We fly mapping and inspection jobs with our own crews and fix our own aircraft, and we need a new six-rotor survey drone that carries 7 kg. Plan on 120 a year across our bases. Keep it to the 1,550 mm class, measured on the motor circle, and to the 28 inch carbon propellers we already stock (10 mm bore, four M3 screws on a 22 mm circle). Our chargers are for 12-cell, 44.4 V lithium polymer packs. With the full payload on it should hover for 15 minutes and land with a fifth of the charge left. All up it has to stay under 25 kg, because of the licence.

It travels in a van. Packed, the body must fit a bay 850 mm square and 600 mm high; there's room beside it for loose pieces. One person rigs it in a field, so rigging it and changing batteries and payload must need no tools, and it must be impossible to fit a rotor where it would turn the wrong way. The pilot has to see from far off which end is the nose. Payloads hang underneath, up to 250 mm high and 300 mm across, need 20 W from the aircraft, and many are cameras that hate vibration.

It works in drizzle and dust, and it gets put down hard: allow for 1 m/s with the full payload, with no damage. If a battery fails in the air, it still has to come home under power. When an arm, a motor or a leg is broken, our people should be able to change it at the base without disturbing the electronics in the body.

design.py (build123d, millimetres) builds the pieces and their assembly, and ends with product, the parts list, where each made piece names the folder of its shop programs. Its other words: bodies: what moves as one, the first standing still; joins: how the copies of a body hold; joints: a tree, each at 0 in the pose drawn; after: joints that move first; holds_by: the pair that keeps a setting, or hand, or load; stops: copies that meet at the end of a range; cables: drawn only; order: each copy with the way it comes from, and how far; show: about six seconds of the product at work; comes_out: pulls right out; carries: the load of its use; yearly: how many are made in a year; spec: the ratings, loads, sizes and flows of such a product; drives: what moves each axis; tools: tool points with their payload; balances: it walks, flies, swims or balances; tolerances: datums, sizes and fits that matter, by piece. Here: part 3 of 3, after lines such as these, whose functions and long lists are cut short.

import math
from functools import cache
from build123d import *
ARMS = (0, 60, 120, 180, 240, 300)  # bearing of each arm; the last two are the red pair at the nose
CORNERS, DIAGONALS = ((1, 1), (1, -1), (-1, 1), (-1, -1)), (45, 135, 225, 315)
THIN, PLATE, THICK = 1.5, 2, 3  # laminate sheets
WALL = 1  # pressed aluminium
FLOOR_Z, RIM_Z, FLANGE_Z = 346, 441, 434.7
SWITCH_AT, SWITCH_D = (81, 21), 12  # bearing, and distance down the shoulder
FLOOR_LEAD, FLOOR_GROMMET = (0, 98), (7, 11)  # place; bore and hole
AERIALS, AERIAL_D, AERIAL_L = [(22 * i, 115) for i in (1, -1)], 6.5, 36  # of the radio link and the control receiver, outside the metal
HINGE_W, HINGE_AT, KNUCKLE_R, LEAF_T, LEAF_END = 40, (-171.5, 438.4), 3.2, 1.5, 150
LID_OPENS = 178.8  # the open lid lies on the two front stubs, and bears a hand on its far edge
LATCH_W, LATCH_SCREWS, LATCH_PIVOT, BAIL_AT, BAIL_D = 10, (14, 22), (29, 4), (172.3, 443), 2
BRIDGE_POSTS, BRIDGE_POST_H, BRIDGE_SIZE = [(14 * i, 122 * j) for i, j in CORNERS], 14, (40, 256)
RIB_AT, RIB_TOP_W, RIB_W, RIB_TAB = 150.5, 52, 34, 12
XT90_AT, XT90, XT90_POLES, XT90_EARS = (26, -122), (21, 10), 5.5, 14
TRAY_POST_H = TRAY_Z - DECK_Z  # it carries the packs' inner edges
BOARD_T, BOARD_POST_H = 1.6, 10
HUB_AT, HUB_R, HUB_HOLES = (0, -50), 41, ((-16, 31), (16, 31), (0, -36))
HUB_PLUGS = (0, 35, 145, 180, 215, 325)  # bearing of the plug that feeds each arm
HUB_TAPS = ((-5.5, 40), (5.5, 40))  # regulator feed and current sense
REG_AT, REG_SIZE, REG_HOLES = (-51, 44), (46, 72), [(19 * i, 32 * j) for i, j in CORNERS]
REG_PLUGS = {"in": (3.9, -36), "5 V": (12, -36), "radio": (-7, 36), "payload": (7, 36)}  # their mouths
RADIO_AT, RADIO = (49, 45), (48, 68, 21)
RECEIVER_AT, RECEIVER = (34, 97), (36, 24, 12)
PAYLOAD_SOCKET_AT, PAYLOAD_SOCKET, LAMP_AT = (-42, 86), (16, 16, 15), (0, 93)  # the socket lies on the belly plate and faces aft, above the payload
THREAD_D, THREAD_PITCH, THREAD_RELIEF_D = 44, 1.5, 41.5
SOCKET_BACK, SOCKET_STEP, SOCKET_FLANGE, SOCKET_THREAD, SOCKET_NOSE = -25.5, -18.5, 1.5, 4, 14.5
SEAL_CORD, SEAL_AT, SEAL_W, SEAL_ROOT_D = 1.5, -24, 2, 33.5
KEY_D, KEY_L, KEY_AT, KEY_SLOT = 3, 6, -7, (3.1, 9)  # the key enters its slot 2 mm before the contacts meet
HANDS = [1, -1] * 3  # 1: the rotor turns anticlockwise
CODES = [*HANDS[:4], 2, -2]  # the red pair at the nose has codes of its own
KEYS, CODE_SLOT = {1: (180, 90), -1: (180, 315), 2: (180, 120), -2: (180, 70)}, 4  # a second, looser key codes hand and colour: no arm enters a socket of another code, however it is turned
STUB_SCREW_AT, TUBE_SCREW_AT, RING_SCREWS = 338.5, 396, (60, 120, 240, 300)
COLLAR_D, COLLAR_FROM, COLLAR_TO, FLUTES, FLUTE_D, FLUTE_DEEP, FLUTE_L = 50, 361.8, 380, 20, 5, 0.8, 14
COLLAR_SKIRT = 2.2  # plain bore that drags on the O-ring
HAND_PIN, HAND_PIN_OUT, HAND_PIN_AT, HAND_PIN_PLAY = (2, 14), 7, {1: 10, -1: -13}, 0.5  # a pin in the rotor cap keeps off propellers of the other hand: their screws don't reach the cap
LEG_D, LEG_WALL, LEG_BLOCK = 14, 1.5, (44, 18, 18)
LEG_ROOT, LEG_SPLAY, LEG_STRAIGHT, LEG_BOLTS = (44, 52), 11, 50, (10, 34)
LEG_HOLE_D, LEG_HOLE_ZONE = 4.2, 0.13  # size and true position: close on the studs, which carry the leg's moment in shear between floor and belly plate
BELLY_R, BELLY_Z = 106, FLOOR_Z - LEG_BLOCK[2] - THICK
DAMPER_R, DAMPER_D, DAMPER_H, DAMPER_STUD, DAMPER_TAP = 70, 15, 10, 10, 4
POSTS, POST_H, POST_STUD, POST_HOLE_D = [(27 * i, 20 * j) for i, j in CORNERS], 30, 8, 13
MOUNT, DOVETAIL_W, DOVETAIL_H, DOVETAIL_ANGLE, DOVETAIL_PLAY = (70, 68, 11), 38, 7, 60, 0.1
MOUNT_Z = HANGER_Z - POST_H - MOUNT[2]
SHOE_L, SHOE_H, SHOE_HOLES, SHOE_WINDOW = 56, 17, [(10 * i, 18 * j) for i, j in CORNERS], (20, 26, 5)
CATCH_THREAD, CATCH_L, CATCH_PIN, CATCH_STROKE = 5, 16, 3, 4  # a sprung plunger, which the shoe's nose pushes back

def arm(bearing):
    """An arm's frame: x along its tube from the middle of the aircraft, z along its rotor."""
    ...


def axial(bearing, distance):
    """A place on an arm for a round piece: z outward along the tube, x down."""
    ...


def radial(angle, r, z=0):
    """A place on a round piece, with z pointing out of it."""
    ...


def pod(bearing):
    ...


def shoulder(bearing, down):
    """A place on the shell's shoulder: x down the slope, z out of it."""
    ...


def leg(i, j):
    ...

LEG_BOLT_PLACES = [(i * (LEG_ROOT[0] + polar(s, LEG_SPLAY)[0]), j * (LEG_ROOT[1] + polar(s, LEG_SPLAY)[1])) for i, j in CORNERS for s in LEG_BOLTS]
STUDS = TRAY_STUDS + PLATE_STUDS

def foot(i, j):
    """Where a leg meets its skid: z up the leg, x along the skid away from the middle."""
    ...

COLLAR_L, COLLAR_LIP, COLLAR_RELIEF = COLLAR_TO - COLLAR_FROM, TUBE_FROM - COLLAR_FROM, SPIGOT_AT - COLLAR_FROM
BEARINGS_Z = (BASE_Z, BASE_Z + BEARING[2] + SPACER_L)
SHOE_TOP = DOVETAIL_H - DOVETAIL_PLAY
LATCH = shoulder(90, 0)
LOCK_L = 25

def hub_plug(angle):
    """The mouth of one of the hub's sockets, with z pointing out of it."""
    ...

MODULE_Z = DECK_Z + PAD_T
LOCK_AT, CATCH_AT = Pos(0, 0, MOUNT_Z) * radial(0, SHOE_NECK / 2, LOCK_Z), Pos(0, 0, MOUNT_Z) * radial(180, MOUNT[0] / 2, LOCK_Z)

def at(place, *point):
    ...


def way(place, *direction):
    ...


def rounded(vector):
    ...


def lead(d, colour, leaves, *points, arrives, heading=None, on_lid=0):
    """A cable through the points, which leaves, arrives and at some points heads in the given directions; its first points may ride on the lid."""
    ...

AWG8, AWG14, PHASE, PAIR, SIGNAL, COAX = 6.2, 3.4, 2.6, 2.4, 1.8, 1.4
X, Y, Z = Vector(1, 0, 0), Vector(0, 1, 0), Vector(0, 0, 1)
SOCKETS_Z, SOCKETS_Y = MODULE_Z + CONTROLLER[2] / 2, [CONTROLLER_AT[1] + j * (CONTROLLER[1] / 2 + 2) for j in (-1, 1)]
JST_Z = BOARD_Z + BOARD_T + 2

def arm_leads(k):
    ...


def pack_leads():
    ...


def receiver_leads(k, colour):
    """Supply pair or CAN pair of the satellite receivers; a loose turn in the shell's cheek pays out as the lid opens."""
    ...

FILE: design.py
def module_leads():
    regulator = {name: (REG_AT[0] + x, REG_AT[1] + y, JST_Z) for name, (x, y) in REG_PLUGS.items()}
    feed, sense = [(HUB_AT[0] + x, HUB_AT[1] + y, JST_Z) for x, y in HUB_TAPS]
    radio_front, radio_back, (hole_x, hole_y) = RADIO_AT[1] - RADIO[1] / 2, RADIO_AT[1] + RADIO[1] / 2, FLOOR_LEAD
    switch, socket_side = shoulder(*SWITCH_AT), PAYLOAD_SOCKET_AT[0] + PAYLOAD_SOCKET[0] / 2
    # Under the floor the leads lie in loops, which let the belly plate come down far enough to free a leg
    under_floor = lambda x, z: [(x, hole_y - 1, 352), (x, hole_y - 1, 345), (11, hole_y - 1, z), (19, hole_y - 9, z), (11, hole_y - 17, z), (-5, hole_y - 14, z), (socket_side, hole_y - 14, z)]
    looped = {3: -Z, 4: -Z, 5: X, 7: -X}
    aerials = [(x, y, FLOOR_Z + 6) for x, y in AERIALS]
    return [
        lead(PAIR, "red", Y, feed, (feed[0] - 9, -1, JST_Z), (regulator["in"][0] + 9, -1, JST_Z), regulator["in"], arrives=Y, heading={1: -X, 2: -X}),
        lead(SIGNAL, "black", Y, sense, (sense[0], SOCKETS_Y[0], SOCKETS_Z), arrives=Y),
        lead(PAIR, "red", -Y, regulator["5 V"], (-30, -2, JST_Z + 4), (-22, -2, JST_Z + 4), (-12, SOCKETS_Y[0], SOCKETS_Z), arrives=Y, heading={1: X, 2: X}),
        lead(SIGNAL, "black", -Y, (12, SOCKETS_Y[0], SOCKETS_Z), (23, -2, SOCKETS_Z), (34, radio_front, SOCKETS_Z), arrives=Y),
        lead(PAIR, "blue", Y, regulator["radio"], (-40, 108, 368), (5, 114, 374), (36, 99, 372), (40, radio_back, 369), arrives=-Y),
        lead(PAIR, "blue", Y, regulator["payload"], (-30, 96, 364), (-12, 97, 362), *under_floor(-2, 331.5), arrives=-X, heading={2: X, **looped}),
        lead(SIGNAL, "black", Y, (30, radio_back, 369), (24, 93, 369), (12, 97, 367), *under_floor(2, 335.5), arrives=-X, heading=looped),
        lead(COAX, "black", Y, (RADIO_AT[0] + 12, radio_back + 5, MODULE_Z + 14), (50, 104, 368), (30, 115, 364), aerials[0], arrives=-Z),
        lead(COAX, "black", -X, (RECEIVER_AT[0] - RECEIVER[0] / 2, RECEIVER_AT[1] + 8, MODULE_Z + 6), (-14, 113, 360), aerials[1], arrives=-Z),
        lead(SIGNAL, "white", Y, (-3, SOCKETS_Y[1], SOCKETS_Z), (-1, 91, 362), (hole_x, hole_y + 2, 351), (hole_x, hole_y + 2, 344),
             (-16, hole_y + 2, 334), (-22, hole_y - 4, 334), (-16, hole_y - 10, 334), (-8, hole_y - 8, 332.5), (*LAMP_AT, BELLY_Z), arrives=-Z, heading={3: -Z, 4: -X, 6: X}),
        *[lead(SIGNAL, colour, Y, (x, SOCKETS_Y[1], SOCKETS_Z - 3), (x + 7, RECEIVER_AT[1] - RECEIVER[1] / 2, SOCKETS_Z - 3), arrives=Y) for x, colour in ((11.5, "red"), (14, "black"))],
        lead(SIGNAL, "white", way(switch, 0, 0, -1), at(switch, 0, 0, -16), (26, 156, 392), (24, 142, 372), (12, 110, 369), (2, SOCKETS_Y[1], SOCKETS_Z), arrives=-Y),
        *receiver_leads(0, "red"), *receiver_leads(1, "black"),
    ]


# ================================================================ Product
def nth(name, k, each=1):
    """The copies of a piece that belong to the k-th arm, leg or board."""
    return [f"{name}-{k * each + n + 1}" for n in range(each)]


def every(name, count):
    return nth(name, 0, count)


def painted(name, k):
    return f"White {name}-{k + 1}" if k < 4 else f"Red {name}-{k - 3}"


def handed(name, k):
    name = name if k < 4 else "Nose " + name.lower()
    return f"{name if HANDS[k] > 0 else 'Clockwise ' + name.lower()}-{k // 2 + 1 if k < 4 else 1}"


def propeller_of(k):
    return f"{'Clockwise' if k % 2 else 'Anticlockwise'} propeller-{k // 2 + 1}"


def put(copies, direction=None, travel=40, path=None):
    step = {"put": [copies] if isinstance(copies, str) else copies}
    if path:
        step["path"] = [rounded(Vector(move)) for move in path]
    elif direction is not None:
        step.update({"from": rounded(direction), "travel": travel})
    return step


def arm_steps(k):
    b, n = ARMS[k], k + 1
    out, up = way(arm(b), 1, 0, 0), way(arm(b), 0, 0, 1)
    bearings = list(zip(nth("Bearing outer ring", k, 2), nth("Bearing inner ring", k, 2)))
    spacers = nth("Inner spacer", k, 2)
    return [
        {"group": f"rotor {n}", "steps": [put(f"Rotor cap-{n}"), put(f"Motor shaft-{n}", up, 50), put(f"Magnet ring-{n}", -up), put(spacers[1], -up), put(f"Hand pin-{n}", up)]},
        {"group": f"motor {n}", "steps": [
            put(f"Motor base-{n}"), put(list(bearings[1]), -up), put([f"Outer spacer-{n}", spacers[0]], -up), put(list(bearings[0]), -up),
            put([f"Stator core-{n}", f"Stator winding-{n}"], up), put(f"@rotor {n}", up), put(f"End washer-{n}", -up), put(f"End screw-{n}", -up)]},
        {"group": f"pod {n}", "steps": [put(painted("pod", k)), put(f"Lead seal-{n}", -out), put(nth("Motor sleeve", k, 4), -up)]},
        {"group": f"cap {n}", "steps": [put(painted("pod cap", k)), put(f"Speed controller-{n}", up)]},
        {"group": f"arm {n}", "steps": [
            put(handed("Spigot", k)), *[put(pin, way(axial(b, 0) * radial(a, 0), 0, 0, 1)) for pin, a in zip(nth("Key pin", k, 2), KEYS[CODES[k]])],
            put(f"Spigot seal-{n}", -out), put(f"Arm plug-{n}", -out), put(f"Collar-{n}", out, 60), put(painted("arm tube", k), out, 50),
            *[put(screw, way(axial(b, 0) * radial(a, 0), 0, 0, 1), 20) for screw, a in zip(nth("Tube screw", k, 4), RING_SCREWS)],
            put(f"@pod {n}", out, 50), put(f"Pod pin-{n}", -up), put(f"Lead grommet-{n}", up, 50), put(f"@motor {n}", up, 50),
            put(nth("Motor screw", k, 4), -up, 50), put(f"@cap {n}", -up), put(nth("Cap screw", k, 3), -up)]},
        put(f"@arm {n}", out, 60)]


def socket_steps(k):
    b, n = ARMS[k], k + 1
    out = way(arm(b), 1, 0, 0)
    return [put(handed("Socket", k), out), *[put(screw, way(axial(b, 0) * radial(a, 0), 0, 0, 1), 20) for screw, a in zip(nth("Stub screw", k, 4), RING_SCREWS)],
            put(f"Arm receptacle-{n}", out, 60), put(f"Collar seal-{n}", out)]


def leg_steps(k):
    (i, j), n = CORNERS[k], k + 1
    down = way(foot(i, j), 0, 0, -1)
    return [{"group": f"leg {n}", "steps": [put(f"Leg-{n}"), put(f"Leg block-{n}", way(leg(i, j), -1, 0, 0), 60), put(f"Leg plug-{n}", way(leg(i, j), -1, 0, 0)),
                                             put(f"Ferrule-{n}", down), put(f"Tee-{n}", down), put(f"Tee foot-{n}", down)]},
            put(f"@leg {n}", -Z, 60)]


def rib_step(k):
    """Backwards: the foot swings in, the tab drops out of its slot, and the rib leaves by the hatch."""
    frame = Rot(0, 0, ARMS[k] + 30)
    return {**put(f"Wall rib-{k + 1}", path=[way(frame, -0.3, 0, -2.5), way(frame, -30, 0, 0), OUT_OF_HATCH]),
            "turn": {"at": rounded(at(frame, RIB_AT + THIN / 2, 0, FLANGE_Z - WALL / 2)), "axis": list(way(frame, 0, 1, 0)), "angle": 7}}


OUT_OF_HATCH, LATCH_OUT = (0, 0, 150), way(LATCH, 0, 0, 1)
MODULES = ["Flight controller-1", "Radio link-1", "Control receiver-1"]
ORDER = [
    put("Shell-1"), put("Shell top-1", Z, 60),
    put("Hinge backing-1", path=[(0, 0, -8), (0, 40, 0), OUT_OF_HATCH]),
    put("Latch backing-1", path=[LATCH_OUT * -10, (0, -70, 0), OUT_OF_HATCH]),
    *[rib_step(k) for k in range(6)],
    {"group": "right ledge", "steps": [put("Ledge-1"), put(every("Tray stud", 2) + ["Tray stud-5"], -Z)]},
    {"group": "left ledge", "steps": [put("Ledge-2"), put(nth("Tray stud", 1, 2) + ["Tray stud-6"], -Z)]},
    {"group": "floor frame", "steps": [put("Floor stiffener-1"), put(every("Leg bolt", 8), Z), put(every("Ledge bracket", 6), Z), put("@right ledge", Z), put("@left ledge", Z)]},
    put("@floor frame", Z, 150), put(["Floor grommet-1", *every("Breather", 2), *every("Aerial", 2)], -Z),
    *[step for k in range(6) for step in socket_steps(k)],
    put([*every("Board post", 7), "Tray post-1"], Z, 120), put(every("Floor screw", 8), -Z),
    *[step for k in range(4) for step in leg_steps(k)],
    {"group": "mount", "steps": [put("Mount receiver-1"), put("Stop pin-1", Z), put(every("Hanger post", 4), Z), put("Payload shoe-1", path=[(0, 70, 0)]),
                                 put("Lock screw-1", X), put(["Catch body-1", "Catch pin-1"], -X)]},
    {"group": "belly", "steps": [
        put("Belly plate-1"), put(every("Damper", 4), Z), put(every("Damper nut", 4), -Z), put("Payload socket-1", Z), put("Status lamp-1", -Z),
        put("Hanger-1", Z), put(every("Damper screw", 4), Z), put("@mount", -Z), put(every("Hanger screw", 4), Z)]},
    put("@belly", -Z, 60), put(every("Leg nut", 8), -Z),
    put(every("Skid", 2), Y, 520),
    *[put(f"Tee screw-{k + 1}", way(foot(i, j), 0, 1, 0), 15) for k, (i, j) in enumerate(CORNERS)],
    put(["Skid cap-1", "Skid cap-3"], Y), put(["Skid cap-2", "Skid cap-4"], -Y),
    {"group": "hub", "steps": [put("Power hub-1"), put(every("Hub socket", 6), Z)]}, put("@hub", Z, 120),
    put("Regulator board-1", Z, 120), put(every("Board screw", 7), Z, 120),
    *[put(f"Hub plug-{k + 1}", path=[way(hub_plug(a), 0, 0, 9), OUT_OF_HATCH]) for k, a in enumerate(HUB_PLUGS)],
    put(every("Module pad", 3), Z, 120), put(MODULES, Z, 120),
    put("Safety switch-1", way(shoulder(*SWITCH_AT), 0, 0, 1)),
    {"group": "plug plate", "steps": [put("Plug plate-1"), put(every("Pack socket", 2), Z), put(every("Socket screw", 4), -Z)]}, put("@plug plate", Z, 100),
    {"group": "tray", "steps": [put("Battery tray-1"), put(every("Pack stop", 2), Z), put(every("Battery pack", 2), Z), {"put": every("Strap", 2), "in_place": "threaded"}]},
    put("@tray", Z, 100), put(every("Tray nut", 6), Z, 100), put(every("Pack plug", 2), Z, 80),
    put("Gasket-1", Z),
    {"group": "bridge", "steps": [put("Receiver bridge-1"), put(every("Bridge post", 4), -Z), put(nth("Bridge screw", 0, 4), Z), put(every("Satellite receiver", 2), Z)]},
    {"group": "rim", "steps": [
        put("Lid rim-1"), put(["Hinge shell leaf-1", "Hinge lid leaf-1"], -Z), put("Latch keeper-1", -Z), put(every("Rim screw", 4), -Z), put(every("Rim nut", 4), Z),
        put("@bridge", Z), put(nth("Bridge screw", 1, 4), -Z)]},
    put("@rim", Z, 60), put(every("Hinge screw", 2), Z), put(every("Rim plug", 2), Z), put("Lid-1", Z, 70),
    put(["Latch base-1", "Latch lever-1"], LATCH_OUT), put(every("Latch screw", 2), LATCH_OUT),
    *[step for k in range(6) for step in arm_steps(k)],
    *[put(copies, way(arm(b), 0, 0, 1)) for k, b in enumerate(ARMS) for copies in (propeller_of(k), f"Clamp disc-{k + 1}", nth("Propeller screw", k, 4))],
]


def arm_joins(k):
    n, tube, cup, female, male = k + 1, painted("arm tube", k), painted("pod", k), handed("Socket", k), handed("Spigot", k)
    return [[female, "Shell-1", "glue"], [female, "Shell top-1", "glue"], [f"Arm receptacle-{n}", female, "glue"], [f"Arm plug-{n}", male, "glue"],
            *[[pin, male, "press"] for pin in nth("Key pin", k, 2)], [tube, male, "glue"], [cup, tube, "glue"], [f"Pod pin-{n}", cup, "glue"],
            *[[copy, cup, "press"] for copy in (f"Lead seal-{n}", *nth("Motor sleeve", k, 4))], [f"Speed controller-{n}", painted("pod cap", k), "glue"],
            [f"Stator core-{n}", f"Motor base-{n}", "glue"], [f"Magnet ring-{n}", f"Rotor cap-{n}", "glue"], [f"Motor shaft-{n}", f"Rotor cap-{n}", "press"], [f"Hand pin-{n}", f"Rotor cap-{n}", "press"],
            *[[ring, f"Motor base-{n}", "glue"] for ring in nth("Bearing outer ring", k, 2)], *[[ring, f"Motor shaft-{n}", "press"] for ring in nth("Bearing inner ring", k, 2)],
            [f"Wall rib-{n}", "Shell-1", "glue"], [f"Wall rib-{n}", "Shell top-1", "glue"],
            *[[f"Ledge bracket-{n}", other, "glue"] for other in ("Floor stiffener-1", "Shell-1", "Ledge-1" if ARMS[k] in (0, 60, 300) else "Ledge-2")],
            [f"Hub socket-{n}", "Power hub-1", "solder"], [f"Hub plug-{n}", f"Hub socket-{n}", "press"]]  # the plug holds by its sprung contacts and pulls out by hand


def made(folder, material, finish, **more):
    return {"folder": folder, "material": material, "finish": finish, **more}


def bought(name, finish, grams, material="steel", threads=(), **more):
    tapped = [{"male": male, "d": d, "pitch": pitch, "from": list(a), "to": list(b)} for male, d, pitch, a, b in threads]
    return {"bought": name, "finish": finish, "grams": grams, "material": material, **({"threads": tapped} if tapped else {}), **more}


def standard(name, finish="stainless steel"):
    return {"bought": name, "finish": finish}


AL, HARD_AL, SHEET_AL, STAINLESS = "aluminium 6061-T6", "aluminium 7075-T6", "aluminium 5052-H32", "stainless steel 303"
LAMINATE = "phenolic laminate"
NYLON = "PA6-GF30"
WHITE_PAINT, RED_PAINT, CARBON, ANODISED, BLACK = "#f4f3f1 paint", "#cf1710 paint", "#232427 plastic", "black anodised aluminium", "black plastic"
STATOR, BALL_BEARING = "frameless outrunner stator 8108, 36 slots, 100 rpm/V, 12S 44.4 V 30 A", "BEARING 6901"
HINGE, DRAW_LATCH = "butt hinge 40 mm, black", "spring draw latch 35 mm, stainless"
PLUNGER = "spring index plunger M5, pin 3 mm, stroke 4 mm, 3 to 12 N, stainless"
COLLAR_TURNS = 7

product = {
    "name": "Six-rotor survey drone",
    "yearly": 120,
    "pieces": {
        "Shell": made("shell", SHEET_AL, WHITE_PAINT, inside=CARBON),
        "Shell top": made("shell_top", SHEET_AL, WHITE_PAINT, inside=CARBON),
        "Lid": made("lid", "PC-ABS", WHITE_PAINT),
        "Lid rim": made("lid_rim", LAMINATE, "#c5d3b8 plastic"),
        "Receiver bridge": made("receiver_bridge", LAMINATE, "#c5d3b8 plastic"),
        "Gasket": made("gasket", "foam", "grey foam"),
        "Hinge backing": made("hinge_backing", AL, "aluminium"),
        "Latch backing": made("latch_backing", AL, "aluminium"),
        "Floor stiffener": made("floor_stiffener", SHEET_AL, ANODISED),
        "Wall rib": made("wall_rib", LAMINATE, CARBON),
        "Ledge bracket": made("ledge_bracket", LAMINATE, CARBON),
        "Ledge": made("ledge", LAMINATE, CARBON),
        "Battery tray": made("battery_tray", LAMINATE, CARBON),
        "Pack stop": made("pack_stop", LAMINATE, CARBON),
        "Plug plate": made("plug_plate", LAMINATE, CARBON),
        "Module pad": made("module_pad", "foam", "grey foam"),
        "Power hub": made("power_hub", "FR4", BLACK),
        "Regulator board": made("regulator_board", "FR4", "green plastic"),
        **{name: made(name.lower().replace(" ", "_"), AL, ANODISED, threads=[{"male": True, "d": THREAD_D, "pitch": THREAD_PITCH, "from": [0, 0, SOCKET_NOSE], "to": [0, 0, SOCKET_THREAD]}])
           for name in ("Socket", "Clockwise socket", "Nose socket", "Clockwise nose socket")},
        "Spigot": made("spigot", HARD_AL, ANODISED),
        "Clockwise spigot": made("clockwise_spigot", HARD_AL, ANODISED),
        "Nose spigot": made("nose_spigot", HARD_AL, ANODISED),
        "Clockwise nose spigot": made("clockwise_nose_spigot", HARD_AL, ANODISED),
        "Collar": made("collar", AL, ANODISED, threads=[{"male": False, "d": THREAD_D, "pitch": THREAD_PITCH, "from": [0, 0, COLLAR_SKIRT], "to": [0, 0, COLLAR_RELIEF]}]),
        **{f"{colour} {name}": made(name.replace(" ", "_"), material, finish) for colour, finish in (("White", WHITE_PAINT), ("Red", RED_PAINT))
           for name, material in (("arm tube", HARD_AL), ("pod", NYLON), ("pod cap", NYLON))},
        "Motor base": made("motor_base", AL, ANODISED),
        "Rotor cap": made("rotor_cap", AL, ANODISED),
        "Motor shaft": made("motor_shaft", STAINLESS, "stainless steel"),
        "Inner spacer": made("inner_spacer", AL, "aluminium"),
        "Outer spacer": made("outer_spacer", AL, "aluminium"),
        "Clamp disc": made("clamp_disc", AL, ANODISED),
        "Leg": made("leg", HARD_AL, ANODISED),
        "Leg block": made("leg_block", AL, ANODISED),
        "Tee": made("tee", AL, ANODISED),
        "Tee foot": made("tee_foot", "rubber EPDM", "black rubber"),
        "Ferrule": made("ferrule", AL, "aluminium"),
        "Skid": made("skid", HARD_AL, ANODISED),
        "Skid cap": made("skid_cap", "rubber EPDM", "black rubber"),
        "Belly plate": made("belly_plate", LAMINATE, CARBON),
        "Hanger": made("hanger", HARD_AL, ANODISED),
        "Mount receiver": made("mount_receiver", AL, ANODISED),
        "Payload shoe": made("payload_shoe", AL, ANODISED),
        **{f"{hand} propeller": bought(f"carbon propeller 28 x 10.5, {hand.lower()}, balanced, 10 mm bore, four M3 on 22, drilled for its hand pin", "#414145 plastic", 85, "carbon fibre") for hand in ("Anticlockwise", "Clockwise")},
        "Stator core": bought(STATOR, "#5d7a5a paint", 78),
        "Stator winding": bought(STATOR, "copper", 45, "copper"),
        "Magnet ring": bought("frameless outrunner rotor ring 89 mm, 42 magnets N42SH", "blackened steel", 62),
        "Bearing outer ring": standard(BALL_BEARING, "steel"),
        "Bearing inner ring": standard(BALL_BEARING, "steel"),
        "Speed controller": bought("brushless speed controller 60 A, 12S 44.4 V, coated, with heat sink", "#3a3d44 paint", 55, "aluminium"),
        "Arm receptacle": bought("keyed blind-mate receptacle insert, floating contacts, 2 x 40 A and 2 signal contacts", BLACK, 11, "PA6"),
        "Arm plug": bought("keyed blind-mate plug insert, 2 x 40 A and 2 signal contacts", BLACK, 11, "PA6"),
        "Battery pack": bought("lithium polymer smart battery 12S 44.4 V 11 Ah, with delayed protection board, slow 90 A fuse and thermistor", "#30343c plastic", 2600, "lithium polymer"),
        "Strap": bought("hook-and-loop battery strap 20 x 650", "black fabric", 8, "fabric", flexible=True),

        "Pack socket": bought("XT90E panel connector 90 A", "yellow plastic", 11, "PA6", [(False, 2.5, 0.45, (k * XT90_EARS, 0, 0), (k * XT90_EARS, 0, 4)) for k in (1, -1)]),
        "Pack plug": bought("XT90-S anti-spark plug 90 A", "yellow plastic", 9, "PA6"),
        "Hub socket": bought("XT60PW board connector 60 A", "yellow plastic", 4, "PA6"),
        "Hub plug": bought("XT60 cable plug 60 A", "yellow plastic", 3.5, "PA6"),
        "Flight controller": bought("flight controller 5 V 3 W with gyroscopes, accelerometers and barometer", "#c9cacc paint", 46, "aluminium"),
        "Radio link": bought("video and data radio 2.4 GHz 12 V 8 W with fan", "#c9cacc paint", 70, "aluminium"),
        "Control receiver": bought("radio control receiver 5 V 0.5 W", BLACK, 13, "ABS"),
        "Satellite receiver": bought("GNSS receiver with compass, CAN, 5 V 0.6 W", BLACK, 32, "ABS"),
        "Safety switch": bought("sealed push button 12 mm, lit, 5 V", BLACK, 5, "PA6"),
        "Status lamp": bought("LED status module 5 V 1 W", "white plastic", 6, "PC"),
        "Payload socket": bought("sealed right-angle circular socket 12 mm, 6 poles, 60 V 2 A", BLACK, 8, "PA6"),
        "Breather": bought("push-in rubber filter vent for a 20 mm hole in a 1 mm wall, IP54", "black rubber", 1, "rubber"),
        "Aerial": bought("stub aerial 2.4 GHz on a sealed bulkhead socket", BLACK, 5, "ABS"),
        "Catch body": bought(PLUNGER, "stainless steel", 3, "stainless steel", [(True, CATCH_THREAD, 0.8, (0, 0, 0), (0, 0, -CATCH_L))]),
        "Catch pin": bought(PLUNGER, BLACK, 4, "stainless steel"),
        "Hanger post": bought("hexagon spacer M4 x 30, stud and tapped hole", "aluminium", 3.4, "aluminium",
                              [(True, 4, 0.7, (0, 0, 0), (0, 0, -POST_STUD)), (False, 4, 0.7, (0, 0, POST_H), (0, 0, POST_H - POST_STUD))]),
        "Motor sleeve": bought("flanged compression limiter M4 x 3, knurled", "aluminium", 0.4, "aluminium"),
        "Lead seal": bought("sealing insert for a 15 mm hole, three leads", "black rubber", 1, "rubber"),
        "Hinge shell leaf": bought(HINGE, "blackened steel", 12, "stainless steel"),  # the hinge comes blank, and is drilled to suit when it is fitted
        "Hinge lid leaf": bought(HINGE, "blackened steel", 10, "stainless steel"),
        "Latch base": bought(DRAW_LATCH, "stainless steel", 3.5, "stainless steel"),
        "Latch lever": bought(DRAW_LATCH, "stainless steel", 4, "stainless steel"),
        "Latch keeper": bought("keeper for draw latch, stainless", "stainless steel", 5.5, "stainless steel"),
        "Damper": bought("rubber vibration mount 15 x 10, M4 x 10 stud and M4 hole", "black rubber", 5, "rubber",
                         [(True, 4, 0.7, (0, 0, 0), (0, 0, -DAMPER_STUD)), (False, 4, 0.7, (0, 0, DAMPER_H), (0, 0, DAMPER_H - DAMPER_TAP))]),
        "Lock screw": bought("knurled thumb screw DIN 653 M4 x 25 with a polyamide locking patch", "stainless steel", 8, "stainless steel", [(True, 4, 0.7, (0, 0, LOCK_L), (0, 0, 0))]),
        "Board post": bought("hexagon spacer M3 x 10, tapped through", "aluminium", 0.5, "aluminium", [(False, 3, 0.5, (0, 0, 0), (0, 0, BOARD_POST_H))]),
        "Tray post": bought("hexagon spacer M3 x 30, tapped at both ends", "aluminium", 1.7, "aluminium", [(False, 3, 0.5, (0, 0, z), (0, 0, abs(z - 8))) for z in (0, TRAY_POST_H)]),
        "Bridge post": bought("hexagon spacer M3 x 14, tapped through", "aluminium", 0.7, "aluminium", [(False, 3, 0.5, (0, 0, 0), (0, 0, BRIDGE_POST_H))]),
        "Leg plug": bought("ribbed tube plug for 14 x 1.5 tube", BLACK, 0.5, "LDPE"),  # its ribs are drawn as they lie in the tube
        "Lead grommet": bought("rubber grommet 9 x 13 for a 3 mm wall", "black rubber", 0.6, "rubber"),
        "Floor grommet": bought("rubber grommet 7 x 11 for a 1 mm wall", "black rubber", 0.4, "rubber"),  # silicone seals and grips its three leads; drawn open
        "Rim plug": bought("rubber blanking plug for a 6 mm hole", "black rubber", 0.1, "rubber"),
        "End washer": bought("large washer ISO 7093 M5", "stainless steel", 1.4, "stainless steel"),
        "Spigot seal": standard(f"ORING {SEAL_ROOT_D}x{SEAL_CORD}", "black rubber"),
        "Collar seal": standard(f"ORING {THREAD_RELIEF_D}x{SEAL_CORD}", "black rubber"),
        **{name: standard(f"ISO2338 {KEY_D}x{KEY_L}") for name in ("Key pin", "Pod pin")},
        "Stop pin": standard(f"ISO2338 {KEY_D}x10"),
        "Hand pin": standard(f"ISO2338 {HAND_PIN[0]}x{HAND_PIN[1]}"),
        **{name: standard("ISO7380 M3x6") for name in ("Latch screw", "Bridge screw", "Board screw", "Floor screw")},
        **{name: standard("ISO7380 M3x8") for name in ("Hinge screw", "Rim screw")},
        "Rim nut": standard("ISO4032 M3"),
        "Stub screw": standard("ISO7380 M3x6", "#55565a paint"),
        "Tube screw": standard("ISO7380 M3x4", "#55565a paint"),
        "Propeller screw": standard("ISO7380 M3x16", "blackened steel"),
        "Tray stud": standard("ISO7380 M3x10"),
        "Tray nut": standard("DIN466 M3"),
        "Socket screw": standard("ISO7380 M2.5x6"),
        "Cap screw": standard("TAPPING 2.9x9.5"),
        **{name: standard("ISO7380 M4x10") for name in ("Motor screw", "Hanger screw")},
        "End screw": standard("ISO7380 M5x8"),
        "Leg bolt": standard("STUD M4x35"),
        **{name: standard("ISO10511 M4") for name in ("Leg nut", "Damper nut")},
        "Tee screw": standard("ISO4026 M4x4"),
        "Damper screw": standard("ISO7380 M4x6"),
    },
    "bodies": {
        "frame": ["Shell-1"],
        **{f"rotor {k + 1}": [propeller_of(k), *[f"{name}-{k + 1}" for name in ("Rotor cap", "Hand pin", "Magnet ring", "Motor shaft", "End washer", "End screw", "Clamp disc")],
                              *nth("Bearing inner ring", k, 2), *nth("Inner spacer", k, 2), *nth("Propeller screw", k, 4)] for k in range(6)},
        **{f"collar {k + 1}": [f"Collar-{k + 1}"] for k in range(6)},
        "lid": ["Lid-1", "Lid rim-1", "Hinge lid leaf-1", "Latch keeper-1", "Receiver bridge-1", *every("Rim screw", 4), *every("Rim nut", 4), *every("Rim plug", 2),
                *every("Bridge post", 4), *every("Bridge screw", 8), *every("Satellite receiver", 2)],
        "latch": ["Latch lever-1"],
        "shoe": ["Payload shoe-1"],
        "lock": ["Lock screw-1"],
        "catch": ["Catch pin-1"],
    },
    # Machine screws take threadlocker, and those through the shell and the lid's rim also sealant under the head.
    "joins": [
        *[join for k in range(6) for join in arm_joins(k)],
        ["Shell top-1", "Shell-1", "weld"],  # TIG all round the seam, with a sizing mandrel in each stub
        ["Floor stiffener-1", "Shell-1", "glue"], *[[copy, "Shell top-1", "glue"] for copy in ("Gasket-1", "Hinge backing-1", "Latch backing-1")],
        ["Safety switch-1", "Shell top-1", "glue"], *[[copy, "Shell-1", "glue"] for copy in every("Aerial", 2)],  # each is held by its own panel nut on a sealing ring
        ["Payload socket-1", "Belly plate-1", "glue"], *[[stop, "Battery tray-1", "glue"] for stop in every("Pack stop", 2)],
        *[[copy, "Lid rim-1", "glue"] for copy in ("Lid-1", *every("Rim plug", 2))], *[[copy, "Receiver bridge-1", "glue"] for copy in every("Satellite receiver", 2)],
        *[[bolt, "Floor stiffener-1", "press"] for bolt in every("Leg bolt", 8)],  # clinched studs: they can't turn, so a leg comes off from below
        *[[f"Tray stud-{k + 1}", "Ledge-1" if x > 0 else "Ledge-2", "glue"] for k, (x, _) in enumerate(STUDS)],
        *[[pad, other, "glue"] for pad, module in zip(every("Module pad", 3), MODULES) for other in (module, "Floor stiffener-1")],
        *[[f"Pack plug-{n}", f"Pack socket-{n}", "press"] for n in (1, 2)],  # they hold by their sprung contacts and pull out by hand
        *[[strap, other, "tie"] for strap in every("Strap", 2) for other in ("Battery tray-1", *every("Battery pack", 2))],  # they close by hook and loop
        *[[f"{name}-{n}", f"Leg-{n}", "glue"] for n in range(1, 5) for name in ("Tee", "Ferrule", "Leg block")],
        *[join for n in range(1, 5) for join in ([f"Leg plug-{n}", f"Leg-{n}", "press"], [f"Tee foot-{n}", f"Tee-{n}", "glue"], [f"Skid cap-{n}", f"Skid-{(n + 1) // 2}", "press"])],
        ["Stop pin-1", "Mount receiver-1", "press"], ["Status lamp-1", "Belly plate-1", "glue"],
    ],
    "joints": [
        *[{"name": f"rotor {k + 1}", "type": "hinge", "on": "frame", "moves": f"rotor {k + 1}", "at": rounded(at(pod(b), 0, 0, BEARINGS_Z[1])), "axis": list(way(arm(b), 0, 0, 1))} for k, b in enumerate(ARMS)],
        *[{"name": f"collar {k + 1}", "type": "screw", "on": "frame", "moves": f"collar {k + 1}", "at": rounded(axial(b, COLLAR_FROM).position), "axis": list(way(arm(b), 1, 0, 0)),
           "pitch": THREAD_PITCH, "range": [0, 360 * COLLAR_TURNS], "comes_out": True, "holds_by": [f"Collar seal-{k + 1}", f"Collar-{k + 1}"]} for k, b in enumerate(ARMS)],
        {"name": "latch", "type": "hinge", "on": "frame", "moves": "latch", "at": rounded(at(LATCH, LATCH_PIVOT[0], 0, LATCH_PIVOT[1])), "axis": [-1, 0, 0], "range": [0, 185],
         "holds_by": ["Latch base-1", "Latch lever-1"]},
        {"name": "lid", "type": "hinge", "on": "frame", "moves": "lid", "at": [0, *HINGE_AT], "axis": [1, 0, 0], "range": [0, LID_OPENS], "after": {"latch": 90}, "holds_by": "hand"},
        {"name": "lock", "type": "screw", "on": "frame", "moves": "lock", "at": rounded(LOCK_AT.position), "axis": [1, 0, 0], "pitch": 0.7, "range": [0, 360 * 29], "comes_out": True},
        {"name": "catch", "type": "slide", "on": "frame", "moves": "catch", "at": rounded(CATCH_AT.position), "axis": [-1, 0, 0], "range": [0, CATCH_STROKE], "holds_by": ["Catch body-1", "Catch pin-1"]},
        {"name": "shoe", "type": "slide", "on": "frame", "moves": "shoe", "at": [0, 0, MOUNT_Z + DOVETAIL_H / 2], "axis": [0, 1, 0], "range": [0, (SHOE_L + MOUNT[1]) / 2], "after": {"lock": 2880, "catch": CATCH_STROKE}, "comes_out": True,
         "holds_by": ["Lock screw-1", "Payload shoe-1"]},
    ],
    "stops": [{"joint": "lid", "at": LID_OPENS, "between": ["Lid-1", "Shell top-1"]}, {"joint": "shoe", "at": 0, "between": ["Payload shoe-1", "Stop pin-1"]}],
    # 100 rpm/V gives 0.095 N m an ampere: 16 A for good, 26 A at the peak; 3,500 rpm
    "drives": [{"joint": f"rotor {n}", "by": [f"Stator core-{n}", f"Magnet ring-{n}"], "rated": 1.5, "peak": 2.5, "speed": 21000, "brake": False} for n in range(1, 7)],
    "tools": [{"on": "Payload shoe-1", "at": [0, 0, MOUNT_Z + SHOE_TOP - SHOE_H], "payload_kg": 7}],
    "balances": True,
    "cables": [*[cable for k in range(6) for cable in arm_leads(k)], *pack_leads(), *module_leads()],
    "order": ORDER,
    "show": [
        {"move": {"latch": 90}, "seconds": 0.3}, {"move": {"lid": 100}, "seconds": 0.8}, {"move": {"lid": 0}, "seconds": 0.8}, {"move": {"latch": 0}, "seconds": 0.3},
        {"move": {f"rotor {k + 1}": 360 * hand for k, hand in enumerate(HANDS)}, "seconds": 1.3, "steady": True},
        {"move": {f"rotor {k + 1}": 2160 * hand for k, hand in enumerate(HANDS)}, "seconds": 3, "steady": True},
    ],
    "tolerances": {name: {"features": [{"at": rounded((x, y, z)), "position": LEG_HOLE_ZONE} for x, y in places]} for name, places, z in (
        ("Floor stiffener", LEG_BOLT_PLACES, THIN / 2), ("Belly plate", LEG_BOLT_PLACES, THICK / 2), ("Leg block", [(x, 0) for x in LEG_BOLTS], (LEG_BLOCK[2] + LEG_D) / 4))},
    "carries": [{"on": ["Payload shoe-1"], "newtons": 69}],
    "spec": {
        "grams": 11700,
        "size": [None, None, 505], "volts": 44.4, "watts": 2000,
        "loads": [{"on": f"Motor base-{k + 1}", "newtons": 70, "way": rounded(way(arm(b), 0, 0, 1))} for k, b in enumerate(ARMS)],
    },
}
